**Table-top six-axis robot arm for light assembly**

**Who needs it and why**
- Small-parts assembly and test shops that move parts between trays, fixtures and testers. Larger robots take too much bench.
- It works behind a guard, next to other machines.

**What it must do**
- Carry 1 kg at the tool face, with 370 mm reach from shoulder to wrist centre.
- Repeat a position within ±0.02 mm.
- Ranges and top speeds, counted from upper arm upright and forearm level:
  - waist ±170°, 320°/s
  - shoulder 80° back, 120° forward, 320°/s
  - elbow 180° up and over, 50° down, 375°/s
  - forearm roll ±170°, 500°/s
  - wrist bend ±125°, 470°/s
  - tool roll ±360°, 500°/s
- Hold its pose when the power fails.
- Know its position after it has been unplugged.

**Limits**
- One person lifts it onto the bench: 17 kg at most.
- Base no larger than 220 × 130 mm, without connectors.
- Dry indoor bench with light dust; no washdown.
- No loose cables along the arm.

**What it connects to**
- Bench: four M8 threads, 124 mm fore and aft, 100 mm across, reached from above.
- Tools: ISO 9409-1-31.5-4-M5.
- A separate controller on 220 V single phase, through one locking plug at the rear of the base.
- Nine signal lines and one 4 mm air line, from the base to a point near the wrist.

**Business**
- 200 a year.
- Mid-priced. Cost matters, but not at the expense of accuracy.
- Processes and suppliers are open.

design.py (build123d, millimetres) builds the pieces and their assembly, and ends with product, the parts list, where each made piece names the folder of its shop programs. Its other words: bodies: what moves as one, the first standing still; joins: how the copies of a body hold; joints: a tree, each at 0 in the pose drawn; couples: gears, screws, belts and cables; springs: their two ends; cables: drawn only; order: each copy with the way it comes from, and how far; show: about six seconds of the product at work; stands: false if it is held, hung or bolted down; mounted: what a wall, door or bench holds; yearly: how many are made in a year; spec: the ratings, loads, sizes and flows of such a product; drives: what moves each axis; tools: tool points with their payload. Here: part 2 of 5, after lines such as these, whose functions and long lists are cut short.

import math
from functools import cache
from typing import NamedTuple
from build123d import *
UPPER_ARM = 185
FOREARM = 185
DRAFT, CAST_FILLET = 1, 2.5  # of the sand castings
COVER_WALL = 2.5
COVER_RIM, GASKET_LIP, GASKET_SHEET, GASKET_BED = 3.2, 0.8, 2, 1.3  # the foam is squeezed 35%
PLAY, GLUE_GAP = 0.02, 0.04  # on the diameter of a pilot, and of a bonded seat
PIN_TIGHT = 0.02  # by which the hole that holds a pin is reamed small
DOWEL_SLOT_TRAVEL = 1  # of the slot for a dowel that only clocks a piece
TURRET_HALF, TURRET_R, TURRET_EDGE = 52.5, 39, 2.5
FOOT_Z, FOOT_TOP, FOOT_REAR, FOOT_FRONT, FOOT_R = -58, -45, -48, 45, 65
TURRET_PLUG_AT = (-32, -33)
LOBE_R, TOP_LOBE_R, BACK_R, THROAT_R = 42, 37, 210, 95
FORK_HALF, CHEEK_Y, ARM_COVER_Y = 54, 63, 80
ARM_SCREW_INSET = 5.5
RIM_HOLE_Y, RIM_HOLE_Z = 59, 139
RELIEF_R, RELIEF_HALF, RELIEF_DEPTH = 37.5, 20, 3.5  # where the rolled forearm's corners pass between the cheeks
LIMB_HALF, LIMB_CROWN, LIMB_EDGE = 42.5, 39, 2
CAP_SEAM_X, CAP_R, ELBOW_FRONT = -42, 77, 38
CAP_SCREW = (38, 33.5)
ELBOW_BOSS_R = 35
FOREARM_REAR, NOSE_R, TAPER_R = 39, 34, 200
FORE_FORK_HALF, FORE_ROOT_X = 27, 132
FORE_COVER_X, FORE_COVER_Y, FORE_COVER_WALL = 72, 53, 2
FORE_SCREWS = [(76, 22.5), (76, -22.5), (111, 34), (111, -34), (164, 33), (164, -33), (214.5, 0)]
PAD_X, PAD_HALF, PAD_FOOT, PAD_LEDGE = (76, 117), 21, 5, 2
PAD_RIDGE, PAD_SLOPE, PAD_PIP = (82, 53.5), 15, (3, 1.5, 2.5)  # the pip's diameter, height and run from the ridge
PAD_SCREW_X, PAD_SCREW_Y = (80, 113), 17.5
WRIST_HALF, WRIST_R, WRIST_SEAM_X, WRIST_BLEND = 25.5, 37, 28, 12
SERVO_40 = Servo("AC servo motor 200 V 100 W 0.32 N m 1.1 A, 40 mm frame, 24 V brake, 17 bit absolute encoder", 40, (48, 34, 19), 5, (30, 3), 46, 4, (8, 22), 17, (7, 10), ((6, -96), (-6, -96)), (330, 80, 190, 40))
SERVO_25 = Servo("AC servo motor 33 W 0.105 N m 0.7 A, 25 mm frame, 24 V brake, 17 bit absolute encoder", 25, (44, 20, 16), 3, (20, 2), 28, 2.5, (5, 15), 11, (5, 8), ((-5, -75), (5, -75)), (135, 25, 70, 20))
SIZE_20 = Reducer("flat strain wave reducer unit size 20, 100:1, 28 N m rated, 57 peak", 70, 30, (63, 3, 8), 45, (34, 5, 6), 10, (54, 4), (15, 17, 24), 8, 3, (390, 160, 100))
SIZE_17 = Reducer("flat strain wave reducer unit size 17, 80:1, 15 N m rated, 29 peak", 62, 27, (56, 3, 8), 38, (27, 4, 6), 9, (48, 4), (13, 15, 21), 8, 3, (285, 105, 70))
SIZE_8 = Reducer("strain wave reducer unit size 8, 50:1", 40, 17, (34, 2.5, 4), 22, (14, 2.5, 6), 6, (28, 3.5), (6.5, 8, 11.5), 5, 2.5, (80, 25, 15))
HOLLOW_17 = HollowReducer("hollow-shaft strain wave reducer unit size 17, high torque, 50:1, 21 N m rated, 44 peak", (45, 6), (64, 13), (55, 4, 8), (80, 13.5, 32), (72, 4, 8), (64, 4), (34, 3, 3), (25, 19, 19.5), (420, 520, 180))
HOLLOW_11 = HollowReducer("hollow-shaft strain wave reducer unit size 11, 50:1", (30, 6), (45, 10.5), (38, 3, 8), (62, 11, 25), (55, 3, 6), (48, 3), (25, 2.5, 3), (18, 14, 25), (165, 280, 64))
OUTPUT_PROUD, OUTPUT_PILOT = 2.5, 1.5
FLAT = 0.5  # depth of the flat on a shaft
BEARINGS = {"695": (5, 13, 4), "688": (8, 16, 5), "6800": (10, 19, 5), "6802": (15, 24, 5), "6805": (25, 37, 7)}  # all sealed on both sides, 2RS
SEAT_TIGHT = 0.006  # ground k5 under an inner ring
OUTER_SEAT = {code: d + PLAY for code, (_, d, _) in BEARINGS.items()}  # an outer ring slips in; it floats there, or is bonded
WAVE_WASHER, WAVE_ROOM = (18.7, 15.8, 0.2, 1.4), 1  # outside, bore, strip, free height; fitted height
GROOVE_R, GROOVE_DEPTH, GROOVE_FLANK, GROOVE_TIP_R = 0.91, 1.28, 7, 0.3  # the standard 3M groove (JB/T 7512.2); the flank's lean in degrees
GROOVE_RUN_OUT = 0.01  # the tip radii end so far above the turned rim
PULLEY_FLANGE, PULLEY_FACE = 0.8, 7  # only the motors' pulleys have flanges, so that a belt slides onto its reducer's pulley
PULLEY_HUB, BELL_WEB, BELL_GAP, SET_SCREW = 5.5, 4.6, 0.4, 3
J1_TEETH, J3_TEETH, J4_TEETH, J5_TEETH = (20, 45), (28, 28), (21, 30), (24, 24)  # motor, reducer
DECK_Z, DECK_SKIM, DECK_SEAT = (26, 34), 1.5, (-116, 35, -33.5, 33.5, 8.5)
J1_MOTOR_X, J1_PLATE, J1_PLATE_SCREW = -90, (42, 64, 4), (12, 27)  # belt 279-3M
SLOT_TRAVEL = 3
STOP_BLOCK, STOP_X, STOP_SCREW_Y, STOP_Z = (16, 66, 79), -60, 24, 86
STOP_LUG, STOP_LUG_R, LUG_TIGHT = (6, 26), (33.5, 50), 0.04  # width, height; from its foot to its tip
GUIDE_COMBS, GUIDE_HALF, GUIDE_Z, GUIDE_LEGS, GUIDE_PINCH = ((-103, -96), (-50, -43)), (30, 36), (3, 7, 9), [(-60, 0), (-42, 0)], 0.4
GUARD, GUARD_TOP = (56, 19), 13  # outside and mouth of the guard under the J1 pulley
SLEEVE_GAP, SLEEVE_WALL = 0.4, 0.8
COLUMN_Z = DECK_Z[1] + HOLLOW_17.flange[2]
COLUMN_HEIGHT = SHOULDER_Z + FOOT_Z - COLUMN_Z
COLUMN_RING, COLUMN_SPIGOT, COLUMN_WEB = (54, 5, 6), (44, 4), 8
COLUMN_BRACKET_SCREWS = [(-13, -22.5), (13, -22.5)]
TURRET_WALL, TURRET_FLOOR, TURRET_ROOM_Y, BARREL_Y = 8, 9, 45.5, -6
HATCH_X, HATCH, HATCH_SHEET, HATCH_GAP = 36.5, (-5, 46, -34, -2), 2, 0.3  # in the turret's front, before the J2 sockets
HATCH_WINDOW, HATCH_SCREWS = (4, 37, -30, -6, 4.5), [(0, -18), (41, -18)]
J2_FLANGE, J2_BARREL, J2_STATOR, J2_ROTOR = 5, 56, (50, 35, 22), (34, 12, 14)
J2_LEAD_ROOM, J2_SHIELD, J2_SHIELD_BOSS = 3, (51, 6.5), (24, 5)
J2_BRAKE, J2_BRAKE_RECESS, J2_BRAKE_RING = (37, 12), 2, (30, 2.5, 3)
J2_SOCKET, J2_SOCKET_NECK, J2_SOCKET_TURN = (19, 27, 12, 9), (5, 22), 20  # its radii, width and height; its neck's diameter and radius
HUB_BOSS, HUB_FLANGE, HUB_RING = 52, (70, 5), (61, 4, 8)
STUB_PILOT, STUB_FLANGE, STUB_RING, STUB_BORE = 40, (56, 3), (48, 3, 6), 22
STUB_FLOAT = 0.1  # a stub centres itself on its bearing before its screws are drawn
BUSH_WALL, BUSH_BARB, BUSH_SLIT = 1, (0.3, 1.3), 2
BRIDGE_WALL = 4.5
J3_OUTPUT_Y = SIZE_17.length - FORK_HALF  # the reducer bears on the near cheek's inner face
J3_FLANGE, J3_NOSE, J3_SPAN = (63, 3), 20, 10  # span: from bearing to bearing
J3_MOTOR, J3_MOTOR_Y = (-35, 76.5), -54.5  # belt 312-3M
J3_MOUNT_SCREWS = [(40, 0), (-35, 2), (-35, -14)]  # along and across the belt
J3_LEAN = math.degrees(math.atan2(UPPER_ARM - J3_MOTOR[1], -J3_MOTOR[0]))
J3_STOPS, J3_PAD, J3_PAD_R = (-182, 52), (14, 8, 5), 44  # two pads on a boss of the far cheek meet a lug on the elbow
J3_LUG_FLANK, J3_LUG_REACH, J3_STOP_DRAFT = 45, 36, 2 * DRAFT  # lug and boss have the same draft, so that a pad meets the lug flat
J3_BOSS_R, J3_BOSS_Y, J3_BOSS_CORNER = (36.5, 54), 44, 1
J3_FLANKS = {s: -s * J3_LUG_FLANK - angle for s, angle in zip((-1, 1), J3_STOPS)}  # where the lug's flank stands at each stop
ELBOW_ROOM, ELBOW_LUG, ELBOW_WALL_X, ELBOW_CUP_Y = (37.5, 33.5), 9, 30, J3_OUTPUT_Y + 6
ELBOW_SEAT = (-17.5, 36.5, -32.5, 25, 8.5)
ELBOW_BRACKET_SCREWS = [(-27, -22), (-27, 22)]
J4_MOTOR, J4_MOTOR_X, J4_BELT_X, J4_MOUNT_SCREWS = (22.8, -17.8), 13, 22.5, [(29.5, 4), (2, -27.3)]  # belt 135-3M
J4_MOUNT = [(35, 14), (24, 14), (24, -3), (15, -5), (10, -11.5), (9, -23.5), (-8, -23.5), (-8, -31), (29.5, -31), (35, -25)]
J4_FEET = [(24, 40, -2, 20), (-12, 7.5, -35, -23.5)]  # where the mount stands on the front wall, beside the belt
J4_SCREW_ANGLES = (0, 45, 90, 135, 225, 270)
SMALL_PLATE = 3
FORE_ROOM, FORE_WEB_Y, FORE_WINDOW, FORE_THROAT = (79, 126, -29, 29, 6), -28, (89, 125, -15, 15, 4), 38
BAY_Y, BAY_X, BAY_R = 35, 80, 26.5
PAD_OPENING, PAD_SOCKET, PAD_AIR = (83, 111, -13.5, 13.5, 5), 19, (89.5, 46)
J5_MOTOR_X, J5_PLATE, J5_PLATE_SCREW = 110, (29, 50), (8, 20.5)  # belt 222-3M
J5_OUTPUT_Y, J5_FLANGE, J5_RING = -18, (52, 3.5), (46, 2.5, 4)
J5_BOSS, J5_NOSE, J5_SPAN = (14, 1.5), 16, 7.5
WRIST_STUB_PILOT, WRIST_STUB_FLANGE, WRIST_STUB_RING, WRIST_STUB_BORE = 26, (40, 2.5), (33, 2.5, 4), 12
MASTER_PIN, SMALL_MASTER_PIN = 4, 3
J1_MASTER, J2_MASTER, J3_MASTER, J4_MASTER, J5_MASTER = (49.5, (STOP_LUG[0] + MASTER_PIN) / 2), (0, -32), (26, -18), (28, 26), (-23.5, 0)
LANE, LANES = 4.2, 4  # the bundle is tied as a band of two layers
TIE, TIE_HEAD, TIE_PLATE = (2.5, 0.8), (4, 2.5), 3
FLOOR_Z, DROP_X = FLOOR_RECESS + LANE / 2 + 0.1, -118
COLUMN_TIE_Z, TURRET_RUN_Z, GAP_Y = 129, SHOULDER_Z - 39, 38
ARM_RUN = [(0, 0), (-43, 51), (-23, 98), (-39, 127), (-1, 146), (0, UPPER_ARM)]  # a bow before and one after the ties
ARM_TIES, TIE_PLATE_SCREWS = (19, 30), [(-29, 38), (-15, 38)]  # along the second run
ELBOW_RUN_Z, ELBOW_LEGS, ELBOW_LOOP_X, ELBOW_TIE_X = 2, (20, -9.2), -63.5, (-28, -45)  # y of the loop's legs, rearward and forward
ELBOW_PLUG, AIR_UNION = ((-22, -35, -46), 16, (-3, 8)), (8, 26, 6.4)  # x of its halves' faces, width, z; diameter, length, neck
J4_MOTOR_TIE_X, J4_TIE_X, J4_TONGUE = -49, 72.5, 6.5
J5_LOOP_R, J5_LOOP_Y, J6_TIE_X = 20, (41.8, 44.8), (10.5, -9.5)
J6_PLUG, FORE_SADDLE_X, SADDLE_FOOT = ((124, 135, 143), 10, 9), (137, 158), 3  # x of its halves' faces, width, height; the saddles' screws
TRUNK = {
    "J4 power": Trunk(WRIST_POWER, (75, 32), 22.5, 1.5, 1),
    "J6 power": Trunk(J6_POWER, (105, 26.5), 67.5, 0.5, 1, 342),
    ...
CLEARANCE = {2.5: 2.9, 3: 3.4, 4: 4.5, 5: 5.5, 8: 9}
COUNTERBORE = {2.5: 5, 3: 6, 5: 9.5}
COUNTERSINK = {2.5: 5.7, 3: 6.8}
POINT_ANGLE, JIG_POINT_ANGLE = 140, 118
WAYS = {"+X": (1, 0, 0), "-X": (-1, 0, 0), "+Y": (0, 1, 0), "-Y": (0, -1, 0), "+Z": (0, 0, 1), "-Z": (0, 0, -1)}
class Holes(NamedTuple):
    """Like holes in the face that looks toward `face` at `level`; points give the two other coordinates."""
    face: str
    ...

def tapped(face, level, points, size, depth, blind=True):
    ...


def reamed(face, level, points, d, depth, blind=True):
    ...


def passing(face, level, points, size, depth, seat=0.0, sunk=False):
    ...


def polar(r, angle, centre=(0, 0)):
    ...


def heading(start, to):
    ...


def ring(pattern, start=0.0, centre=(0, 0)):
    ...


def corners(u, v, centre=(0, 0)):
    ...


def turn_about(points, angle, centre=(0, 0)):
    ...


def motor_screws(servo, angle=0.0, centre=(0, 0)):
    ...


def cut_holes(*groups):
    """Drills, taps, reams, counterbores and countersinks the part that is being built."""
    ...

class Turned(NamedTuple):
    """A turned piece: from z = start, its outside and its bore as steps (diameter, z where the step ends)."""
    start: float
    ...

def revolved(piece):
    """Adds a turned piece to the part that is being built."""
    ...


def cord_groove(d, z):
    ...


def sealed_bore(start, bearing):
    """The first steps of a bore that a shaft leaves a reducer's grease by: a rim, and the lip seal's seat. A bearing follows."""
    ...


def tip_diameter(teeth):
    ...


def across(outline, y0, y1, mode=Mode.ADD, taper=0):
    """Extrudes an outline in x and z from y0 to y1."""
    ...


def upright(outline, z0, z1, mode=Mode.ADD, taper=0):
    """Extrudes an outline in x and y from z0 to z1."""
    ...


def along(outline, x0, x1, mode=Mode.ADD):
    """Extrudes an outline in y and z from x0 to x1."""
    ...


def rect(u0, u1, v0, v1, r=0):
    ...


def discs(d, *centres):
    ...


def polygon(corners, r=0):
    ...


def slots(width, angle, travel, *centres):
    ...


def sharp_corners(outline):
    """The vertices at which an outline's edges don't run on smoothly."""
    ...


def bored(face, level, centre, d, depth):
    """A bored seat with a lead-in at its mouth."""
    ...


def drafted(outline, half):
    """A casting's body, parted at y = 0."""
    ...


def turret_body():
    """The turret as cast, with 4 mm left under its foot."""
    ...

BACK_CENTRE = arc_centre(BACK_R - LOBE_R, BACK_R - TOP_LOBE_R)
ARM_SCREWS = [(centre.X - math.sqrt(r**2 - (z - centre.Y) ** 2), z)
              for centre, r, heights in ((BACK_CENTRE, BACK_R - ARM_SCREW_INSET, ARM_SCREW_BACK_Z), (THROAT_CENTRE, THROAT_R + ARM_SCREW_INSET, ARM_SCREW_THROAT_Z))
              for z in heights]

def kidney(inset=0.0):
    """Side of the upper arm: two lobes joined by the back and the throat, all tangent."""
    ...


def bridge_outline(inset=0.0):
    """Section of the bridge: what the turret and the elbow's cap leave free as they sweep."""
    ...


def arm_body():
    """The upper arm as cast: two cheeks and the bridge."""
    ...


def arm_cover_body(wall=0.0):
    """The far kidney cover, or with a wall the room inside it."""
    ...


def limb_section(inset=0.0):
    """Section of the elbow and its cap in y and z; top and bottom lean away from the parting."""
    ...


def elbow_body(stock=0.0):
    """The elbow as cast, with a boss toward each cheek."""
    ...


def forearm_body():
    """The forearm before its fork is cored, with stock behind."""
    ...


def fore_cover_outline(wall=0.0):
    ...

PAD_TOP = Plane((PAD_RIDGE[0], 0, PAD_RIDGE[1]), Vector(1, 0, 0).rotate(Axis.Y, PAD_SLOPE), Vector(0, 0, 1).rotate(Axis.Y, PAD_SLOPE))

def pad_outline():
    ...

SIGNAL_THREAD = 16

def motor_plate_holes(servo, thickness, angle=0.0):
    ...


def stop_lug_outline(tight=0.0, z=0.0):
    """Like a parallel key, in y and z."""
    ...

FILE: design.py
GUIDE_HOLES = Holes("-Z", GUIDE_Z[0], GUIDE_LEGS, CLEARANCE[3], DECK_Z[0] - GUIDE_Z[0], seat=(6.2, 3))


def make_harness_guide():
    """Roofs the leads off from the J1 belt, pulleys and shafts, and leads them into the sleeve by a bell mouth.
    Two combs grip each of them before it twists."""
    (low, roof, top), (rear, _), (_, front), shaft = GUIDE_Z, *GUIDE_COMBS, (J1_MOTOR_X, 0)
    with BuildPart() as guard:
        upright(discs(GUARD[0]), top, GUARD_TOP)
        upright(discs(GUARD[1]), top, GUARD_TOP, Mode.SUBTRACT)
        fillet(guard.faces().sort_by(Axis.Z)[0].inner_wires()[0].edges(), GUARD_TOP - top - 0.5)
    with BuildPart() as guide:
        add(guard.part)
        upright(rect(rear, -GUARD[1] - 1, -GUIDE_HALF[0], GUIDE_HALF[0]), roof, top)
        upright(rect(front, -GUARD[1] - 1, -GUARD[1], GUARD[1]), top, GUARD_TOP)
        for x0, x1 in GUIDE_COMBS:
            upright(rect(x0, x1, -GUIDE_HALF[1], GUIDE_HALF[1], 1), low, top)
        upright(slots(SERVO_40.shaft[0] + 3.8, 0, SLOT_TRAVEL, shaft), low, roof)
        upright(discs(9, *GUIDE_LEGS), low, DECK_Z[0])
        upright(slots(SERVO_40.shaft[0] + 2, 0, SLOT_TRAVEL, shaft), low, top, Mode.SUBTRACT)
        for (d, _), (_, y), *_ in TRUNK.values():
            along(slots(d - GUIDE_PINCH, 90, 2 * (FLOOR_Z + GUIDE_PINCH / 2), (y, 0)), rear, 0, Mode.SUBTRACT)
        cut_holes(GUIDE_HOLES)
    return guide.part


# ======== J1 and the turret

COLUMN = Turned(0, [(HOLLOW_17.flange[0], COLUMN_HEIGHT), (COLUMN_SPIGOT[0] - PLAY, COLUMN_HEIGHT + COLUMN_SPIGOT[1])],
                [(HOLLOW_17.spigot[0], COLUMN_HEIGHT - COLUMN_WEB), (COLUMN_SPIGOT[0] - 6, COLUMN_HEIGHT + COLUMN_SPIGOT[1])])
COLUMN_DOWEL, COLUMN_EARTH = [(COLUMN_RING[0] / 2, 0)], (13, 22.5)
COLUMN_HOLES = {
    "reducer": tapped("-Z", 0, ring(HOLLOW_17.out_ring, 22.5), 4, 8),
    "turret": passing("+Z", COLUMN_HEIGHT, ring(COLUMN_RING, 30), 5, COLUMN_WEB),
    "dowel": reamed("+Z", COLUMN_HEIGHT, COLUMN_DOWEL, 4 - PIN_TIGHT, COLUMN_WEB, blind=False),
    "earth": tapped("+Z", COLUMN_HEIGHT, [COLUMN_EARTH], 4, COLUMN_WEB, blind=False),
    "bracket": tapped("+Z", COLUMN_HEIGHT, COLUMN_BRACKET_SCREWS, 3, COLUMN_WEB, blind=False),
}


def turned_piece(section, holes=()):
    with BuildPart() as piece:
        revolved(section)
        cut_holes(*(holes.values() if isinstance(holes, dict) else holes))
    return piece.part


def make_column():
    with BuildPart() as column:
        add(turned_piece(COLUMN, COLUMN_HOLES))
        along(stop_lug_outline(z=STOP_Z - COLUMN_Z), *STOP_LUG_R, Mode.SUBTRACT)
    return column.part


BAND_HALF = LANES * LANE / 2
WEB_Z = COLUMN_Z + COLUMN_HEIGHT - COLUMN_WEB
COLUMN_BRACKET_HOLES = passing("-Z", WEB_Z - 4, COLUMN_BRACKET_SCREWS, 3, 4)


def make_column_bracket():
    """Hangs under the column's web. The harness is tied to its tongue, where the twist of J1 ends and that of J2 begins."""
    back, (x, y), top = -LANE - TIE_PLATE, COLUMN_BRACKET_SCREWS[1], COLUMN_TIE_Z + TIE[0] / 2 + 0.5
    with BuildPart() as bracket:
        upright(polygon([(-BAND_HALF, -LANE), (-x - 3, y + 1), (x + 3, y + 1), (BAND_HALF, -LANE)]), COLUMN_BRACKET_HOLES.level, WEB_Z)
        upright(discs(8, *COLUMN_BRACKET_SCREWS), COLUMN_BRACKET_HOLES.level, WEB_Z)
        upright(rect(-BAND_HALF, BAND_HALF, back, -LANE), WEB_Z, top)
        upright(rect(-BAND_HALF, BAND_HALF, back - 1.5, -LANE), top, top + 2)
        cut_holes(COLUMN_BRACKET_HOLES)
    return bracket.part


def sleeve(unit, flange, tongue=0.0):
    """A metal tube that lines the fast hollow shaft; it is centred in the output and turns with it. In the reducer's coordinates."""
    top, d = unit.flange[2] + unit.spigot[1], unit.shaft[1] - 2 * SLEEVE_GAP
    outside = [(d, top), (unit.sleeve_ring[0] + 8, top + flange)] + [(d, top + flange + tongue)] * bool(tongue)
    section = Turned(-unit.shaft[2] - 0.5, outside, [(d - 2 * SLEEVE_WALL, top + flange + tongue)])
    return section, [passing("+Z", top + flange, ring(unit.sleeve_ring), unit.sleeve_ring[1], flange)]


J1_SLEEVE, J4_SLEEVE = sleeve(HOLLOW_17, 3), sleeve(HOLLOW_11, 2.5, J4_TONGUE)
J4_TONGUE_Z = J4_SLEEVE[0].end - J4_TONGUE + 1


def make_j1_sleeve():
    return turned_piece(*J1_SLEEVE)


def j4_tongue_cut():
    """Half of the sleeve's end is milled away, so that a tie draws the leads against the other half."""
    return rect(0, HOLLOW_11.shaft[0], -HOLLOW_11.shaft[0], HOLLOW_11.shaft[0])


def make_j4_sleeve():
    with BuildPart() as tube_and_tongue:
        add(turned_piece(*J4_SLEEVE))
        upright(j4_tongue_cut(), J4_TONGUE_Z, J4_SLEEVE[0].end, Mode.SUBTRACT)
    return tube_and_tongue.part


def hub_pulley(teeth, bore):
    """Blank and set screw holes of a pulley for a hollow input shaft; its hub stays under the grooves."""
    hub, end = min(bore + 10, math.floor(tip_diameter(teeth) - 2 * GROOVE_DEPTH - 0.2)), PULLEY_FACE + PULLEY_HUB
    section = Turned(0, [(tip_diameter(teeth), PULLEY_FACE), (hub, end)], [(bore + PLAY, end)], edge=0.3)
    return section, [tapped(face, hub / 2, [(0, end - PULLEY_HUB / 2)], SET_SCREW, (hub - bore) / 2 + 0.5, blind=False) for face in ("+X", "+Y")]


def bell_pulley(teeth, bore, nose):
    """The same of a pulley whose skirt reaches over the adapter's nose, so that the belt pulls close to the outer bearing."""
    d = tip_diameter(teeth)
    section = Turned(0, [(d, PULLEY_FACE)], [(nose + 1, PULLEY_FACE - BELL_WEB), (bore + PLAY, PULLEY_FACE)])
    return section, [tapped("+X", d / 2, [(0, PULLEY_FACE - BELL_WEB / 2)], SET_SCREW, (d - bore) / 2 + 0.6, blind=False)]


def groove_side(teeth):
    """The +y side of the groove on +x: the root's centre, the flank's foot and top, the tip radius's centre and its end over the rim."""
    root, r = (tip_diameter(teeth) / 2 - GROOVE_DEPTH + GROOVE_R, 0), tip_diameter(teeth) / 2 + GROOVE_RUN_OUT
    aside = GROOVE_R + GROOVE_TIP_R - root[0] * math.sin(math.radians(GROOVE_FLANK))
    angle = GROOVE_FLANK + math.degrees(math.asin(aside / (r - GROOVE_TIP_R)))
    tip = polar(r - GROOVE_TIP_R, angle)
    return root, polar(GROOVE_R, GROOVE_FLANK + 90, root), polar(GROOVE_TIP_R, GROOVE_FLANK - 90, tip), tip, polar(r, angle)


def cut_grooves(teeth, z0, z1):
    (root, _), foot, top, _, rim = groove_side(teeth)
    with BuildSketch() as groove:
        with BuildLine():
            bottom = TangentArc((root - GROOVE_R, 0), foot, tangent=(0, 1))
            Line(foot, top)
            TangentArc(top, rim, tangent=bottom % 1)
            Polyline(rim, (rim[0] + 1, rim[1]), (rim[0] + 1, 0))
            mirror(about=Plane.XZ)
        make_face()
    with BuildSketch() as grooves:
        with PolarLocations(0, teeth):
            add(groove.sketch)
    upright(grooves.sketch, z0, z1, Mode.SUBTRACT)


J1_PULLEY, J4_PULLEY = hub_pulley(J1_TEETH[1], HOLLOW_17.shaft[0]), hub_pulley(J4_TEETH[1], HOLLOW_11.shaft[0])
J3_PULLEY, J5_PULLEY = bell_pulley(J3_TEETH[1], SIZE_17.bore, J3_NOSE), bell_pulley(J5_TEETH[1], SIZE_8.bore, J5_NOSE)


def toothed(blank, teeth):
    with BuildPart() as pulley:
        add(turned_piece(*blank))
        cut_grooves(teeth, 0, PULLEY_FACE)
    return pulley.part


def make_j1_pulley():
    return toothed(J1_PULLEY, J1_TEETH[1])


def make_j3_pulley():
    return toothed(J3_PULLEY, J3_TEETH[1])


def make_j4_pulley():
    return toothed(J4_PULLEY, J4_TEETH[1])


def make_j5_pulley():
    return toothed(J5_PULLEY, J5_TEETH[1])


J2_SEAT = SIZE_20.length + J2_FLANGE  # from the output face to the shoulder in the turret
TURRET_HOLES = {
    "column": tapped("-Z", FOOT_Z, ring(COLUMN_RING, 30), 5, TURRET_FLOOR, blind=False),
    "dowel": reamed("-Z", FOOT_Z, COLUMN_DOWEL, 4, 6),
    "J2 reducer": tapped("-Y", J2_SEAT - TURRET_HALF, ring(SIZE_20.ring, 22.5), 3, 7),
    "hatch": tapped("+X", HATCH_X, HATCH_SCREWS, 2.5, HATCH_X - TURRET_R + TURRET_WALL, blind=False),
    "mastering": reamed("+Y", TURRET_HALF, [J2_MASTER], MASTER_PIN, TURRET_HALF - TURRET_ROOM_Y, blind=False),
    "near plug": tapped("-Y", -TURRET_HALF, [TURRET_PLUG_AT], 3, 7)._replace(sink=COUNTERSINK[3]),
    "far plug": tapped("+Y", TURRET_HALF, [TURRET_PLUG_AT], 3, 7)._replace(sink=COUNTERSINK[3]),
}


@cache
def turret_room():
    """The cored room; a solid barrel is left round the J2 reducer."""
    half, floor = TURRET_R - TURRET_WALL, FOOT_Z + TURRET_FLOOR
    with BuildSketch() as outline:
        add(rect(-half, half, floor, 0))
        fillet(outline.vertices().group_by(Axis.Y)[0], 4)
        Circle(half)
    with BuildPart() as room:
        across(outline.sketch, BARREL_Y, TURRET_ROOM_Y)
        fillet([e for face in room.faces().filter_by(Axis.Y) for e in face.edges()], CAST_FILLET)
        with BuildPart() as cellar:
            across(rect(4 - half, half - 4, floor, -TURRET_R, 4), -TURRET_ROOM_Y, 0)
            fillet(cellar.faces().sort_by(Axis.Y)[0].edges(), CAST_FILLET)
    return room.part


def hatch_outline(gap=0.0):
    """In y and z."""
    y0, y1, z0, z1 = HATCH
    return rect(y0 + gap, y1 - gap, z0 + gap, z1 - gap, 4.5 - gap)


TURRET_SLOT_Z = FOOT_Z + TURRET_HOLES["dowel"].depth


def turret_slot_outline():
    """The column's spigot centres the turret. The dowel only clocks it, in a slot that points at J1."""
    return slots(TURRET_HOLES["dowel"].d, 0, DOWEL_SLOT_TRAVEL, *COLUMN_DOWEL)


@cache
def make_turret():
    with BuildPart() as turret:
        add(turret_body())
        upright(discs(4 * FOOT_R), FOOT_Z, 2 * FOOT_Z, Mode.SUBTRACT)
        add(turret_room(), mode=Mode.SUBTRACT)
        bored("-Z", FOOT_Z, (0, 0), COLUMN_SPIGOT[0], TURRET_FLOOR + 0.5)
        bored("-Y", -TURRET_HALF, (0, 0), SIZE_20.d, J2_SEAT)
        across(discs(J2_BARREL + 1), -TURRET_HALF, BARREL_Y, Mode.SUBTRACT)
        along(hatch_outline(), HATCH_X, FOOT_FRONT, Mode.SUBTRACT)
        along(rect(*HATCH_WINDOW), 0, HATCH_X, Mode.SUBTRACT)
        bored("+Y", TURRET_HALF, (0, 0), OUTER_SEAT["6805"], TURRET_HALF - TURRET_ROOM_Y)
        cut_holes(*TURRET_HOLES.values())
        upright(turret_slot_outline(), FOOT_Z, TURRET_SLOT_Z, Mode.SUBTRACT)
    return turret.part


HATCH_HOLES = passing("+Z", HATCH_SHEET, HATCH_SCREWS, 2.5, HATCH_SHEET, sunk=True)


def make_turret_hatch():
    with BuildPart() as hatch:
        upright(hatch_outline(HATCH_GAP), 0, HATCH_SHEET)
        cut_holes(HATCH_HOLES)
    return hatch.part


# ======== J2, in the coordinates of its reducer

J2_SPIGOT_Z = SIZE_20.length - SIZE_20.cavity[1]
J2_SEAL_BORE = sealed_bore(J2_SPIGOT_Z, "6800")
J2_STATOR_END = J2_SEAT + J2_STATOR[2]
J2_SHIELD_Z = J2_STATOR_END + J2_LEAD_ROOM  # the phase leads turn in the room between the winding and the shield
J2_END_Z = J2_SHIELD_Z + J2_SHIELD[1]
J2_BEARING_Z = (J2_SEAL_BORE[-1][1], J2_SHIELD_Z - J2_SHIELD_BOSS[1])
J2_BRAKE_Z = J2_END_Z - J2_BRAKE_RECESS
J2_ENCODER_Z = J2_BRAKE_Z + J2_BRAKE[1]
J2_HOUSING = Turned(J2_SPIGOT_Z, [(SIZE_20.cavity[0] - PLAY, SIZE_20.length), (SIZE_20.d - PLAY, J2_SEAT), (J2_BARREL, J2_END_Z)],
                    [*J2_SEAL_BORE, (OUTER_SEAT["6800"], J2_SEAT), (J2_STATOR[0] + GLUE_GAP, J2_SHIELD_Z), (J2_SHIELD[0] + PLAY, J2_END_Z)], [cord_groove(SIZE_20.cavity[0], J2_SPIGOT_Z + 2)])
J2_HOUSING_HOLES = passing("-Z", SIZE_20.length, ring(SIZE_20.ring, 22.5), 3, J2_FLANGE)
J2_RIM = [(face, sum(WAYS[face]), [(0, J2_SHIELD_Z + 2.5)]) for face in ("+X", "-X", "+Y", "-Y")]  # four screws through the barrel into the shield
J2_BARREL_HOLES = [passing(face, s * J2_BARREL / 2, at, 2.5, (J2_BARREL - J2_STATOR[0]) / 2, sunk=True) for face, s, at in J2_RIM]
J2_RIM_HOLES = [tapped(face, s * J2_SHIELD[0] / 2, at, 2.5, 4.5) for face, s, at in J2_RIM]
J2_END_SHIELD = Turned(J2_BEARING_Z[1], [(J2_SHIELD_BOSS[0], J2_SHIELD_Z), (J2_SHIELD[0], J2_END_Z)],
                       [(OUTER_SEAT["6800"], J2_SHIELD_Z + WAVE_ROOM), (16, J2_BRAKE_Z), (J2_BRAKE[0] + PLAY, J2_END_Z)], edge=0.3)
J2_SHIELD_HOLES = {
    "brake": tapped("+Z", J2_BRAKE_Z, ring(J2_BRAKE_RING, 60), 2.5, J2_BRAKE_Z - J2_SHIELD_Z, blind=False),
    "socket": reamed("+Z", J2_END_Z, [polar(J2_SOCKET_NECK[1], J2_SOCKET_TURN)], J2_SOCKET_NECK[0], J2_SHIELD[1], blind=False),
}


class Shaft(NamedTuple):
    section: Turned
    flats: list  # diameter, from, to; on the +x side
    hole: Holes


def input_shaft(unit, steps, flat):
    """A shaft whose end is drawn into the wave generator's flatted bore by a screw."""
    start, end = unit.cam[1], unit.cam[2]
    return Shaft(Turned(start, steps, edge=0.3), [(unit.bore, start, end), flat], tapped("-Z", start, [(0, 0)], unit.end_screw, 7 if unit.end_screw == 3 else 5.5))


def belt_shaft(unit, bearing, bearing_z, pulley_z):
    """An input shaft with a collar between its two bearings; the lip seal runs on the inner one's ground seat."""
    d, _, width = BEARINGS[bearing]
    end = pulley_z + PULLEY_FACE
    return input_shaft(unit, [(d + SEAT_TIGHT, bearing_z[0] + width), (d + 1.5, bearing_z[1]), (d + SEAT_TIGHT, end)], (d, end - BELL_WEB, end))


J2_SHAFT = input_shaft(SIZE_20, [(8 - PLAY, SIZE_20.cam[2] + 0.5), (10 + SEAT_TIGHT, J2_SEAT), (J2_ROTOR[1], J2_BEARING_Z[1]), (10 + SEAT_TIGHT, J2_BRAKE_Z),
                                 (8 - PLAY, J2_ENCODER_Z), (6 - PLAY, J2_ENCODER_Z + 5)], (8, J2_BRAKE_Z, J2_ENCODER_Z))


def shaft_piece(shaft):
    with BuildPart() as piece:
        revolved(shaft.section)
        for d, z0, z1 in shaft.flats:
            upright(rect(d / 2 - FLAT, d, -d, d), z0, z1, Mode.SUBTRACT)
        cut_holes(shaft.hole)
    return piece.part


def make_j2_motor_housing():
    return turned_piece(J2_HOUSING, [J2_HOUSING_HOLES, *J2_BARREL_HOLES])


def make_j2_end_shield():
    return turned_piece(J2_END_SHIELD, [*J2_SHIELD_HOLES.values(), *J2_RIM_HOLES])


def make_j2_rotor_shaft():
    return shaft_piece(J2_SHAFT)


HUB_Z = (-OUTPUT_PILOT, CHEEK_Y - TURRET_HALF, CHEEK_Y - TURRET_HALF + HUB_FLANGE[1])  # outward from the output face
HUB_DOWEL = [(HUB_RING[0] / 2, 0)]
J2_HUB = Turned(HUB_Z[0], [(HUB_BOSS - PLAY, HUB_Z[1]), (HUB_FLANGE[0], HUB_Z[2])], [(SIZE_20.out_d + PLAY, 0), (6, HUB_Z[2])])  # it shuts the reducer's plug in
J2_HUB_HOLES = {
    "output": passing("+Z", HUB_Z[2], ring(SIZE_20.out_ring), 5, HUB_Z[2], seat=HUB_Z[2] - 10),
    "cheek": passing("+Z", HUB_Z[2], ring(HUB_RING, 22.5), 4, HUB_FLANGE[1]),
    "dowel": reamed("+Z", HUB_Z[2], HUB_DOWEL, 4 - PIN_TIGHT, HUB_FLANGE[1], blind=False),
}


def make_j2_hub():
    return turned_piece(J2_HUB, J2_HUB_HOLES)


def stub(bearing, faces, pilot, flange, pattern, bore, start):
    """A hollow stub for a support bearing, along y. faces: the inner link's side, the cheek's inside and its outside."""
    d, _, width = BEARINGS[bearing]
    link, fork, cheek = faces
    tip = link - width - 0.5
    section = Turned(tip, [(d + SEAT_TIGHT, link), (d + 2.5, fork), (pilot - STUB_FLOAT, cheek), (flange[0], cheek + flange[1])],
                     [(bore + 1, tip + BUSH_BARB[1] + 0.2), (bore, fork + 3), (pilot - 8, cheek + flange[1])], edge=0.8)
    return section, [passing("+Z", cheek + flange[1], ring(pattern, start), pattern[1], flange[1])]


ARM_STUB = stub("6805", (TURRET_HALF, FORK_HALF, CHEEK_Y), STUB_PILOT, STUB_FLANGE, STUB_RING, STUB_BORE, 0)
WRIST_STUB = stub("6802", (WRIST_HALF, FORE_FORK_HALF, BAY_Y), WRIST_STUB_PILOT, WRIST_STUB_FLANGE, WRIST_STUB_RING, WRIST_STUB_BORE, 45)
HARNESS_WAYS = (heading(*ARM_RUN[:2]), heading(*ARM_RUN[-2:]))
STUB_TURN = [round(way) % 60 - 30 for way in HARNESS_WAYS]  # puts the harness between two screws at J2 and at J3


def make_arm_stub():
    return turned_piece(*ARM_STUB)


def make_wrist_stub():
    return turned_piece(*WRIST_STUB)


def bush(section):
    """Lines a stub's bore against chafing. It is slit, and springs open between its collar and its barb."""
    _, (bore, shoulder), (room, _) = section.inside
    return Turned(section.start, [(bore + 2 * BUSH_BARB[0], shoulder), (min(bore + 4, room - 1), shoulder + 1.5)], [(bore - 2 * BUSH_WALL, shoulder + 1.5)],
                  [(bore - 0.05, section.start + BUSH_BARB[1], shoulder)], edge=0.4)


ARM_BUSH, WRIST_BUSH = bush(ARM_STUB[0]), bush(WRIST_STUB[0])


def bush_slit(section):
    """In y and z."""
    return slots(BUSH_SLIT, 90, section.end - section.start + BUSH_SLIT, (0, (section.start + section.end) / 2))


def bush_piece(section):
    with BuildPart() as piece:
        revolved(section)
        along(bush_slit(section), 0, STUB_PILOT, Mode.SUBTRACT)
    return piece.part


def make_arm_bush():
    return bush_piece(ARM_BUSH)


def make_wrist_bush():
    return bush_piece(WRIST_BUSH)


# ======== Upper arm

CHEEK = CHEEK_Y - FORK_HALF
J3_AT = (0, UPPER_ARM)
J3_PADS = [Pos(0, 0, UPPER_ARM) * Rot(0, -angle, 0) * Pos(J3_PAD_R, LIMB_HALF, 0) * Rot(s * J3_STOP_DRAFT, 0, 0)
           * Pos(0, J3_BOSS_Y - LIMB_HALF + J3_PAD[1] / 2, -s * J3_PAD[2] / 2) for s, angle in J3_FLANKS.items()]

RELIEVED_SCREWS = [point for point in ARM_SCREWS if math.dist(point, J3_AT) < RELIEF_R + ARM_SCREW_INSET]
BLIND_SCREWS = [point for point in ARM_SCREWS if point not in RELIEVED_SCREWS]
ARM_HOLES = {
    "hub": tapped("-Y", -CHEEK_Y, ring(HUB_RING, 22.5), 4, CHEEK, blind=False),
    "hub dowel": reamed("-Y", -CHEEK_Y, HUB_DOWEL, 4, CHEEK, blind=False),
    "J3 reducer": passing("-Y", -CHEEK_Y, ring(SIZE_17.ring, J3_LEAN, J3_AT), 3, CHEEK),
    "motor mount": tapped("-Y", -CHEEK_Y, turn_about(J3_MOUNT_SCREWS, J3_LEAN, J3_MOTOR), 3, 6),
    "near cover": tapped("-Y", -CHEEK_Y, BLIND_SCREWS, 3, 6),
    "near cover's top": tapped("-Y", -CHEEK_Y, RELIEVED_SCREWS, 3, CHEEK, blind=False),
    "stubs": tapped("+Y", CHEEK_Y, ring(STUB_RING, STUB_TURN[0]) + ring(STUB_RING, STUB_TURN[1], J3_AT), 3, CHEEK, blind=False),
    "far cover and tie plate": tapped("+Y", CHEEK_Y, BLIND_SCREWS + TIE_PLATE_SCREWS, 3, 6),
    "far cover's top": tapped("+Y", CHEEK_Y, RELIEVED_SCREWS, 3, CHEEK, blind=False),
    "mastering": reamed("+Y", CHEEK_Y, [J2_MASTER, (J3_MASTER[0], UPPER_ARM + J3_MASTER[1])], MASTER_PIN, CHEEK, blind=False),
}
# The hole in the far cheek's rim points at the centre of the back's arc, so that its drill starts square
RIM_FRAME = Pos(BACK_CENTRE.X, 0, BACK_CENTRE.Y) * Rot(0, math.degrees(math.asin((RIM_HOLE_Z - BACK_CENTRE.Y) / BACK_R)), 0)
RIM_HOLE = Holes("-X", -BACK_R, [(RIM_HOLE_Y, 0)], 2.5, 5, blind=True, point=JIG_POINT_ANGLE)
ARM_BORES = [("-Y", (0, 0), HUB_BOSS), ("-Y", J3_AT, SIZE_17.cavity[0]), ("+Y", (0, 0), STUB_PILOT), ("+Y", J3_AT, STUB_PILOT)]


def tunnel_outline():
    """The J3 motor's room in the bridge, with a rib for each cover screw beside it."""
    with BuildSketch() as outline:
        add(bridge_outline(BRIDGE_WALL))
        add(discs(2 * BRIDGE_WALL, *ARM_SCREWS), mode=Mode.SUBTRACT)
        fillet(sharp_corners(outline), 2)
    return outline.sketch


def hub_slot_outline():
    """The near cheek's bore centres the J2 hub. The dowel only clocks it, in a slot that points at J2; in x and z."""
    return slots(ARM_HOLES["hub dowel"].d, 0, DOWEL_SLOT_TRAVEL, *HUB_DOWEL)


@cache
def make_upper_arm():
    with BuildPart() as arm:
        add(arm_body())
        across(tunnel_outline(), -CHEEK_Y, CHEEK_Y, Mode.SUBTRACT)
        for face, centre, d in ARM_BORES:
            bored(face, WAYS[face][1] * CHEEK_Y, centre, d, CHEEK)
        cut_holes(*ARM_HOLES.values())
        across(hub_slot_outline(), -CHEEK_Y, -FORK_HALF, Mode.SUBTRACT)
        with Locations(RIM_FRAME):
            cut_holes(RIM_HOLE)
    return arm.part


TIE_RUN = heading(*ARM_RUN[1:3])
TIE_PLATE_HOLES = passing("-Z", 0, TIE_PLATE_SCREWS, 3, TIE_PLATE, sunk=True)


def tie_plate_outline():
    """A foot on the far cheek, and a tongue over the tunnel's mouth with a waist for the two ties."""
    (first, last), ((x0, z), (x1, _)), wide = ARM_TIES, TIE_PLATE_SCREWS, BAND_HALF + 1.5
    edge = [(first - 8, wide), (first - 2, wide), (first - 2, BAND_HALF), (last + 2, BAND_HALF), (last + 2, wide), (last + 5, wide)]
    tongue = turn_about([(u, -v) for u, v in edge[1:]] + edge[::-1], TIE_RUN, ARM_RUN[1])
    return polygon([(x0 - 5.5, z - 5.5), (x1 + 5.5, z - 5.5), (x1 + 5.5, z + 5.5), *tongue], 0.5)


def make_tie_plate():
    with BuildPart() as plate:
        upright(tie_plate_outline(), 0, TIE_PLATE)
        cut_holes(TIE_PLATE_HOLES)
    return plate.part


ARM_COVER_BOSS, ARM_COVER_SEAT = 8, 70
ARM_COVER_HOLES = Holes("+Y", ARM_COVER_Y, ARM_SCREWS, CLEARANCE[3], ARM_COVER_Y - CHEEK_Y, seat=(6.2, ARM_COVER_Y - ARM_COVER_SEAT))


def gasket_bed(outline, holes, gap=0.0, inboard=False):
    """The rebate inside a cover's lip. A foot stands round each screw; it joins the lip where the gasket runs inboard."""
    foot = holes.d + 1.8 + 2 * gap
    with BuildSketch() as bed:
        add(outline(GASKET_LIP + gap))
        for point in holes.points:
            rim = outline().wire().closest_points(Vector(point))[0]
            add(slots(foot, heading(point, tuple(rim)), (rim - Vector(point)).length, (rim + Vector(point)) / 2) if inboard else discs(foot, point), mode=Mode.SUBTRACT)
    return bed.sketch


@cache
def make_far_arm_cover():  # like the near one
    with BuildPart() as room:
        add(arm_cover_body(COVER_WALL))
        across(kidney(COVER_RIM), CHEEK_Y, ARM_COVER_Y, Mode.INTERSECT)
        across(discs(ARM_COVER_BOSS, *ARM_SCREWS), CHEEK_Y, ARM_COVER_Y, Mode.SUBTRACT)
    with BuildPart() as cover:
        add(arm_cover_body())
        add(room.part, mode=Mode.SUBTRACT)
        across(gasket_bed(kidney, ARM_COVER_HOLES), CHEEK_Y, CHEEK_Y + GASKET_BED, Mode.SUBTRACT)
        cut_holes(ARM_COVER_HOLES)
    return cover.part


def make_near_arm_cover():
    with BuildPart() as cover:
        add(make_far_arm_cover())
        mirror(about=Plane.XZ, mode=Mode.REPLACE)
    return cover.part


def gasket_outline(outline, holes, *windows, inboard=False):
    with BuildSketch() as band:
        add(gasket_bed(outline, holes, 0.1, inboard))
        for window in windows:
            add(window, mode=Mode.SUBTRACT)
    return band.sketch


def gasket(outline):
    with BuildPart() as piece:
        upright(outline, 0, GASKET_SHEET)
    return piece.part


def arm_gasket_outline():
    return gasket_outline(kidney, ARM_COVER_HOLES, kidney(COVER_RIM))


def make_arm_gasket():
    return gasket(arm_gasket_outline())


# ======== J3

# The belt pulls with 60 N; the outer bearing takes 1.4 times that, and lasts 22,000 hours at half the top speed.
J3_CHEEK_Z = CHEEK_Y + J3_OUTPUT_Y  # in the reducer's coordinates
J3_SPIGOT_Z = SIZE_17.length - SIZE_17.cavity[1]
J3_SEAL_BORE = sealed_bore(J3_SPIGOT_Z, "688")
J3_BEARING_Z = (J3_SEAL_BORE[-1][1], J3_SEAL_BORE[-1][1] + J3_SPAN)
J3_NOSE_Z = J3_BEARING_Z[1] + BEARINGS["688"][2]
J3_PULLEY_Z = J3_NOSE_Z + BELL_GAP + BELL_WEB - PULLEY_FACE
J3_ADAPTER = Turned(J3_SPIGOT_Z, [(SIZE_17.cavity[0] - PLAY, J3_CHEEK_Z), (J3_FLANGE[0], J3_CHEEK_Z + J3_FLANGE[1]), (J3_NOSE, J3_NOSE_Z)],
                    [*J3_SEAL_BORE, (OUTER_SEAT["688"], J3_NOSE_Z)], [cord_groove(SIZE_17.cavity[0], J3_SPIGOT_Z + 2)])
J3_ADAPTER_HOLES = passing("+Z", J3_CHEEK_Z + J3_FLANGE[1], ring(SIZE_17.ring), 3, J3_FLANGE[1])  # through the cheek into the reducer
J3_SHAFT = belt_shaft(SIZE_17, "688", J3_BEARING_Z, J3_PULLEY_Z)
J3_MOUNT_BLOCK, J3_MOUNT_EAR = CHEEK_Y + J3_MOTOR_Y, 3
J3_MOUNT_HOLES = motor_plate_holes(SERVO_40, J3_MOUNT_BLOCK + J3_MOUNT_EAR)


def make_j3_adapter():
    return turned_piece(J3_ADAPTER, [J3_ADAPTER_HOLES])


def make_j3_input_shaft():
    return shaft_piece(J3_SHAFT)


def j3_mount_outlines():
    """Of the block that reaches into the tunnel, and of the ears that lie on the cheek; x runs along the belt."""
    half, (top, _), (bottom, left), (_, right) = SERVO_40.frame / 2 + 0.5, *J3_MOUNT_SCREWS
    cut = half - 7
    rim = [(top + 7, 5), (half + 1, half), (-cut, half), (bottom - 6, left + 5), (bottom - 6, right - 5), (-half - 1, -half), (half + 1, -half), (top + 7, -5)]
    return polygon([(half, half), (-cut, half), (-half, cut), (-half, -half), (cut, -half), (half, -cut)], 3), polygon(rim, 3)


def make_j3_motor_mount():
    block, ears = j3_mount_outlines()
    top = J3_MOUNT_BLOCK + J3_MOUNT_EAR
    with BuildPart() as mount:
        upright(block, 0, J3_MOUNT_BLOCK)
        upright(ears, J3_MOUNT_BLOCK, top)
        upright(slots(CLEARANCE[3], 0, SLOT_TRAVEL, *J3_MOUNT_SCREWS), 0, top, Mode.SUBTRACT)
        bored("-Z", 0, (0, 0), SERVO_40.pilot[0] + PLAY, top)
        cut_holes(J3_MOUNT_HOLES)
    return mount.part


# ======== Elbow

CAP_POINTS = corners(*CAP_SCREW)
ELBOW_WALL = ELBOW_FRONT - ELBOW_WALL_X
J3_RECESS_Y = J3_OUTPUT_Y - OUTPUT_PILOT
ELBOW_HOLES = {
    "J3 output": passing("-Y", J3_OUTPUT_Y, ring(SIZE_17.out_ring, J3_LEAN), 4, ELBOW_CUP_Y - J3_OUTPUT_Y),
    "J3 end screw": Holes("-Y", J3_OUTPUT_Y, [(0, 0)], 9, ELBOW_CUP_Y - J3_OUTPUT_Y),
    "J3 mastering": reamed("+Y", TURRET_HALF, [J3_MASTER], MASTER_PIN, 6),
    "J4 reducer": passing("+X", ELBOW_FRONT, [polar(HOLLOW_11.ring[0] / 2, a) for a in J4_SCREW_ANGLES], 3, ELBOW_WALL),
    "J4 mount": tapped("+X", ELBOW_FRONT, J4_MOUNT_SCREWS, 3, ELBOW_WALL, blind=False),
    "J4 mastering": reamed("+X", ELBOW_FRONT, [J4_MASTER], MASTER_PIN, ELBOW_WALL + DECK_SKIM, blind=False),
    "bracket": tapped("-X", -ELBOW_BOSS_R, ELBOW_BRACKET_SCREWS, 3, 7),
    "cap": tapped("-X", CAP_SEAM_X, CAP_POINTS, 2.5, 6),
}
J3_SPOT_FACE, J3_CUP = SIZE_17.out_ring[0] + 8, SIZE_17.d + 1


def elbow_room_section(near_y):
    with BuildSketch() as outline:
        add(rect(near_y, ELBOW_ROOM[0], -ELBOW_ROOM[1], ELBOW_ROOM[1]))
        add(discs(ELBOW_LUG, *CAP_POINTS), mode=Mode.SUBTRACT)
        fillet(outline.vertices(), CAST_FILLET + 0.5)
    return outline.sketch


@cache
def elbow_room():
    """The cored room, open behind; a cup is left round the J3 reducer."""
    with BuildPart() as room:
        for near_y, front in ((ELBOW_CUP_Y + DECK_SKIM, ELBOW_WALL_X - DECK_SKIM), (-ELBOW_ROOM[0], -ELBOW_BOSS_R)):
            with BuildPart() as stretch:
                along(elbow_room_section(near_y), CAP_SEAM_X - 4, front)
                fillet(stretch.faces().sort_by(Axis.X)[-1].edges(), CAST_FILLET)
    return room.part


@cache
def make_elbow_housing():
    with BuildPart() as elbow:
        add(elbow_body())
        add(elbow_room(), mode=Mode.SUBTRACT)
        across(discs(J3_CUP), -TURRET_HALF, J3_RECESS_Y, Mode.SUBTRACT)
        bored("-Y", J3_RECESS_Y, (0, 0), SIZE_17.out_d + PLAY, OUTPUT_PILOT)
        across(discs(J3_SPOT_FACE), ELBOW_CUP_Y, 0, Mode.SUBTRACT)
        bored("+Y", TURRET_HALF, (0, 0), OUTER_SEAT["6805"], TURRET_HALF - ELBOW_ROOM[0])
        along(rect(*ELBOW_SEAT), ELBOW_WALL_X, ELBOW_WALL_X - 2 * DECK_SKIM, Mode.SUBTRACT)
        bored("+X", ELBOW_FRONT, (0, 0), HOLLOW_11.pilot[0], ELBOW_WALL)
        cut_holes(*ELBOW_HOLES.values())
    return elbow.part


CAP_SEAT_X = -62
CAP_HOLES = Holes("-X", -CAP_R, CAP_POINTS, CLEARANCE[2.5], CAP_R + CAP_SEAM_X, seat=(COUNTERBORE[2.5], CAP_R + CAP_SEAT_X))


def cap_room_section():
    with BuildSketch() as outline:
        add(limb_section(COVER_RIM))
        add(discs(ELBOW_LUG, *CAP_POINTS), mode=Mode.SUBTRACT)
    return outline.sketch


def make_elbow_cap():
    with BuildPart() as room:
        along(cap_room_section(), -CAP_R, CAP_SEAM_X)
        across(discs(2 * (CAP_R - COVER_WALL)), -CAP_R, CAP_R, Mode.INTERSECT)
    with BuildPart() as cap:
        along(limb_section(), -CAP_R - 1, CAP_SEAM_X)
        across(discs(2 * CAP_R), -CAP_R, CAP_R, Mode.INTERSECT)
        fillet([e for e in cap.edges() if e.center().X < CAP_SEAT_X], LIMB_EDGE - 0.5)
        add(room.part, mode=Mode.SUBTRACT)
        along(gasket_bed(limb_section, CAP_HOLES), CAP_SEAM_X, CAP_SEAM_X - GASKET_BED, Mode.SUBTRACT)
        cut_holes(CAP_HOLES)
    return cap.part


def cap_gasket_outline():
    return gasket_outline(limb_section, CAP_HOLES, cap_room_section())


def make_cap_gasket():
    return gasket(cap_gasket_outline())


J4_LEAN = math.degrees(math.atan2(J4_MOTOR[1], J4_MOTOR[0]))
J4_MOUNT_HEIGHT = ELBOW_WALL_X - J4_MOTOR_X
J4_MOUNT_HOLES = tapped("-Z", 0, motor_screws(SERVO_25, 0, J4_MOTOR), SERVO_25.screw, SMALL_PLATE, blind=False)


def j4_mount_outlines():
    """Of the plate and of its two feet, in the elbow's y and z."""
    with BuildSketch() as feet:
        add([rect(*foot) for foot in J4_FEET])
        add(polygon(J4_MOUNT, 3.2), mode=Mode.INTERSECT)
    return polygon(J4_MOUNT, 3.2), feet.sketch


def make_j4_motor_mount():
    """Its solid feet lead the motor's 12 W to the elbow's front wall, at about 1.4 K/W."""
    plate, feet = j4_mount_outlines()
    with BuildPart() as mount:
        upright(plate, 0, SMALL_PLATE)
        upright(feet, SMALL_PLATE, J4_MOUNT_HEIGHT)
        upright(slots(CLEARANCE[3], J4_LEAN, SLOT_TRAVEL, *J4_MOUNT_SCREWS), 0, J4_MOUNT_HEIGHT, Mode.SUBTRACT)
        bored("-Z", 0, J4_MOTOR, SERVO_25.pilot[0] + PLAY, SMALL_PLATE)
        cut_holes(J4_MOUNT_HOLES)
    return mount.part


ELBOW_BRACKET_HOLES = passing("-X", -ELBOW_BOSS_R - 6, ELBOW_BRACKET_SCREWS, 3, 6)
AIR_UNION_AT = (ELBOW_LEGS[0] + (ELBOW_PLUG[1] + AIR_UNION[0]) / 2, ELBOW_PLUG[2][1] - AIR_UNION[0] / 2)
ELBOW_TONGUES = [(ELBOW_LEGS[0] - ELBOW_PLUG[1] / 2, AIR_UNION_AT[0] + AIR_UNION[2] / 2, ELBOW_PLUG[2][1], ELBOW_PLUG[2][1] + TIE_PLATE),
                 (ELBOW_LEGS[1] - 1.5 * LANE, ELBOW_LEGS[1] + 1.5 * LANE, ELBOW_RUN_Z + LANE, ELBOW_PLUG[2][1] + TIE_PLATE)]


def make_elbow_bracket():
    """A beam across the elbow's mouth. One tongue carries the forearm's connector, where the twist of J3 ends; on the other that of J4 begins."""
    rear, front, ((y, z), _), (_, end, low, _) = ELBOW_BRACKET_HOLES.level, -ELBOW_BOSS_R, ELBOW_BRACKET_SCREWS, ELBOW_TONGUES[0]
    with BuildPart() as bracket:
        along(rect(y - 5, y + 5, z - 5, 5 - z, 3), rear, front)
        along(rect(y, end, low, low + 9), rear, front)
        for (y0, y1, z0, z1), x, s in zip(ELBOW_TONGUES, ELBOW_TIE_X, (1, -1)):
            along(rect(y0, y1, z0, z1), (rear + front) / 2, x + 2 * s)
            along(rect(y0, y1, z0, z1 + 1.5), x + 2 * s, x + 4 * s)
        cut_holes(ELBOW_BRACKET_HOLES)
    return bracket.part


# ======== Forearm

J5_AT = (FOREARM, 0)
J4_SEAT_X = ELBOW_FRONT + HOLLOW_11.flange[2]
BAY_FLOOR = BAY_Y - FORE_FORK_HALF
PAD_POINTS = [(x, s * PAD_SCREW_Y) for x in PAD_SCREW_X for s in (1, -1)]
FOREARM_HOLES = {
    "J4 reducer": tapped("-X", J4_SEAT_X, ring(HOLLOW_11.out_ring), 3, 7),
    "J5 adapter": tapped("-Y", -BAY_Y, ring(J5_RING, 0, J5_AT), 2.5, BAY_FLOOR, blind=False),
    "motor plate": tapped("-Y", -BAY_Y, corners(*J5_PLATE_SCREW, (J5_MOTOR_X, 0)), 3, BAY_Y + FORE_WEB_Y, blind=False),
    "near cover": tapped("-Y", -LIMB_HALF, FORE_SCREWS, 2.5, 8),
    "stub": tapped("+Y", BAY_Y, ring(WRIST_STUB_RING, 45, J5_AT), 2.5, BAY_FLOOR, blind=False),
    "saddles": tapped("+Y", BAY_Y, [(x, -J5_LOOP_R) for x in FORE_SADDLE_X], 3, BAY_FLOOR, blind=False),
    "J4 mastering": reamed("-X", FOREARM_REAR, [J4_MASTER], MASTER_PIN, 6),
    "J5 mastering": reamed("+Y", BAY_Y, [(FOREARM + J5_MASTER[0], J5_MASTER[1])], SMALL_MASTER_PIN, BAY_FLOOR, blind=False),
    "far cover": tapped("+Y", LIMB_HALF, FORE_SCREWS, 2.5, 8),
    "pad": tapped("+Z", LIMB_CROWN, PAD_POINTS, 2.5, 7),
}


def bay_outline():
    with BuildSketch() as outline:
        add(rect(BAY_X, FOREARM + 1, -BAY_R, BAY_R))
        fillet(outline.vertices().group_by(Axis.X)[0], 7)
        add(rect(FOREARM, FOREARM + 2, -2 * BAY_R, 2 * BAY_R), mode=Mode.SUBTRACT)
        add(discs(2 * BAY_R, J5_AT))
    return outline.sketch


def fork_gap(front=2 * FOREARM):
    return rect(FORE_ROOT_X, front, -FORE_FORK_HALF, FORE_FORK_HALF, 3)


def pad_seat(stock=0.0):
    """Adds the boss that levels the draft under the connector pad."""
    drafted(rect(*PAD_X, LIMB_CROWN - 5, LIMB_CROWN + 1 + stock), PAD_HALF)


def forearm_room():
    """The cored room of the J5 motor, with its window toward the belt."""
    with BuildPart() as room:
        across(rect(*FORE_ROOM), FORE_WEB_Y, LIMB_HALF)
        fillet(room.faces().sort_by(Axis.Y)[0].edges(), CAST_FILLET)
        across(rect(*FORE_WINDOW), 0, -LIMB_HALF)
    return room.part


@cache
def make_forearm():
    with BuildPart() as forearm:
        add(forearm_body())
        pad_seat()
        upright(discs(4 * FOREARM), LIMB_CROWN, 2 * LIMB_CROWN, Mode.SUBTRACT)
        along(discs(4 * LIMB_HALF), 0, FOREARM_REAR, Mode.SUBTRACT)
        upright(fork_gap(), -2 * LIMB_CROWN, 2 * LIMB_CROWN, Mode.SUBTRACT)
        add(forearm_room(), mode=Mode.SUBTRACT)
        for s in (1, -1):
            across(bay_outline(), s * BAY_Y, s * LIMB_HALF, Mode.SUBTRACT)
        along(discs(HOLLOW_11.flange[0] + 1), FOREARM_REAR, J4_SEAT_X, Mode.SUBTRACT)
        bored("-X", J4_SEAT_X, (0, 0), HOLLOW_11.spigot[0], HOLLOW_11.spigot[1] + 1)
        along(discs(FORE_THROAT), J4_SEAT_X, FORE_ROOM[0], Mode.SUBTRACT)
        bored("-Y", -BAY_Y, J5_AT, SIZE_8.d, BAY_FLOOR)
        bored("+Y", BAY_Y, J5_AT, WRIST_STUB_PILOT, BAY_FLOOR)
        upright(rect(*PAD_OPENING), 0, LIMB_CROWN, Mode.SUBTRACT)
        cut_holes(*FOREARM_HOLES.values())
    return forearm.part


FORE_COVER_BOSS = 8.5
FORE_COVER_HEIGHT = FORE_COVER_Y - LIMB_HALF
FORE_COVER_HOLES = Holes("+Z", FORE_COVER_HEIGHT, FORE_SCREWS, CLEARANCE[2.5], FORE_COVER_HEIGHT, seat=(COUNTERBORE[2.5], 1.5))


def fore_cover_room():
    with BuildSketch() as room:
        add(fore_cover_outline(COVER_RIM))
        add(discs(FORE_COVER_BOSS, *FORE_SCREWS), mode=Mode.SUBTRACT)
        fillet(sharp_corners(room), 0.8)
    return room.sketch


def make_forearm_cover():
    with BuildPart() as cover:
        upright(fore_cover_outline(), 0, FORE_COVER_HEIGHT)
        fillet(cover.faces().sort_by(Axis.Z)[-1].edges(), 2)
        upright(fore_cover_room(), 0, FORE_COVER_HEIGHT - FORE_COVER_WALL, Mode.SUBTRACT)
        upright(gasket_bed(fore_cover_outline, FORE_COVER_HOLES, inboard=True), 0, GASKET_BED, Mode.SUBTRACT)
        cut_holes(FORE_COVER_HOLES)
    return cover.part


def forearm_gasket_outline():
    return gasket_outline(fore_cover_outline, FORE_COVER_HOLES, fore_cover_room(), inboard=True)


def make_forearm_gasket():
    return gasket(forearm_gasket_outline())


PAD_HOLES = Holes("+Z", 2 * LIMB_CROWN, PAD_POINTS, CLEARANCE[2.5], LIMB_CROWN, seat=(5.4, LIMB_CROWN - PAD_FOOT + 1))
AIR_INSERT, AIR_BOSS = (6.4, 5.8), 13  # heat-set insert M5 in a boss of twice its diameter
PAD_AIR_HOLE = Holes("+Y", PAD_HALF, [PAD_AIR], 5, PAD_HALF - PAD_OPENING[3] + 3, seat=AIR_INSERT)
PAD_SOCKET_AT = PAD_TOP.location * Pos(PAD_SOCKET, 0, 0)


def make_connector_pad():
    with BuildPart() as room:
        upright(rect(*PAD_OPENING), 0, 2 * LIMB_CROWN)
        split(bisect_by=PAD_TOP.offset(-COVER_WALL), keep=Keep.BOTTOM)
    with BuildPart() as pad:
        across(pad_outline(), -PAD_HALF, PAD_HALF)
        for s in (1, -1):
            upright(rect(*PAD_X, s * (PAD_HALF - PAD_LEDGE), s * PAD_HALF), LIMB_CROWN + PAD_FOOT, 2 * LIMB_CROWN, Mode.SUBTRACT)
        across(discs(AIR_BOSS, PAD_AIR), PAD_OPENING[3], PAD_HALF)
        upright(rect(*PAD_X, -PAD_HALF, PAD_HALF, 3), 0, 2 * LIMB_CROWN, Mode.INTERSECT)
        extrude(PAD_TOP * discs(PAD_PIP[0], (PAD_PIP[2], 0)), amount=PAD_PIP[1], taper=20)
        add(room.part, mode=Mode.SUBTRACT)
        with Locations(PAD_SOCKET_AT):
            Cylinder(SIGNAL_THREAD / 2 + 0.2, 4 * COVER_WALL, mode=Mode.SUBTRACT)
        cut_holes(PAD_HOLES, PAD_AIR_HOLE)
    return pad.part


# ======== J5, the wrist and J6

# The belt pulls with 40 N; the outer bearing takes 1.5 times that, and lasts 25,000 hours at the top speed.
J5_SPIGOT_Z = SIZE_8.length - SIZE_8.cavity[1]
J5_SEAL_BORE = sealed_bore(J5_SPIGOT_Z - J5_BOSS[1], "695")
J5_BEARING_Z = (J5_SEAL_BORE[-1][1], J5_SEAL_BORE[-1][1] + J5_SPAN)
J5_NOSE_Z = J5_BEARING_Z[1] + BEARINGS["695"][2]
J5_PULLEY_Z = J5_NOSE_Z + BELL_GAP + BELL_WEB - PULLEY_FACE
J5_ADAPTER = Turned(J5_SPIGOT_Z - J5_BOSS[1], [(J5_BOSS[0], J5_SPIGOT_Z), (SIZE_8.cavity[0] - PLAY, SIZE_8.length), (J5_FLANGE[0], SIZE_8.length + J5_FLANGE[1]), (J5_NOSE, J5_NOSE_Z)],
                    [*J5_SEAL_BORE, (OUTER_SEAT["695"], J5_NOSE_Z)], [cord_groove(SIZE_8.cavity[0], J5_SPIGOT_Z + 1.8)], 0.3)
J5_ADAPTER_HOLES = {
    "reducer": passing("+Z", SIZE_8.length + J5_FLANGE[1], ring(SIZE_8.ring, 45), 2.5, J5_FLANGE[1]),
    "cheek": passing("+Z", SIZE_8.length + J5_FLANGE[1], ring(J5_RING), 2.5, J5_FLANGE[1]),
}
J5_SHAFT = belt_shaft(SIZE_8, "695", J5_BEARING_Z, J5_PULLEY_Z)


def make_j5_adapter():
    return turned_piece(J5_ADAPTER, J5_ADAPTER_HOLES)


def make_j5_input_shaft():
    return shaft_piece(J5_SHAFT)


def j5_plate_outline():
    with BuildSketch() as outline:
        RectangleRounded(*J5_PLATE, 3)
        add(discs(SERVO_25.pilot[0] + 0.2), mode=Mode.SUBTRACT)
        add(slots(CLEARANCE[3], 0, SLOT_TRAVEL, *corners(*J5_PLATE_SCREW)), mode=Mode.SUBTRACT)
    return outline.sketch
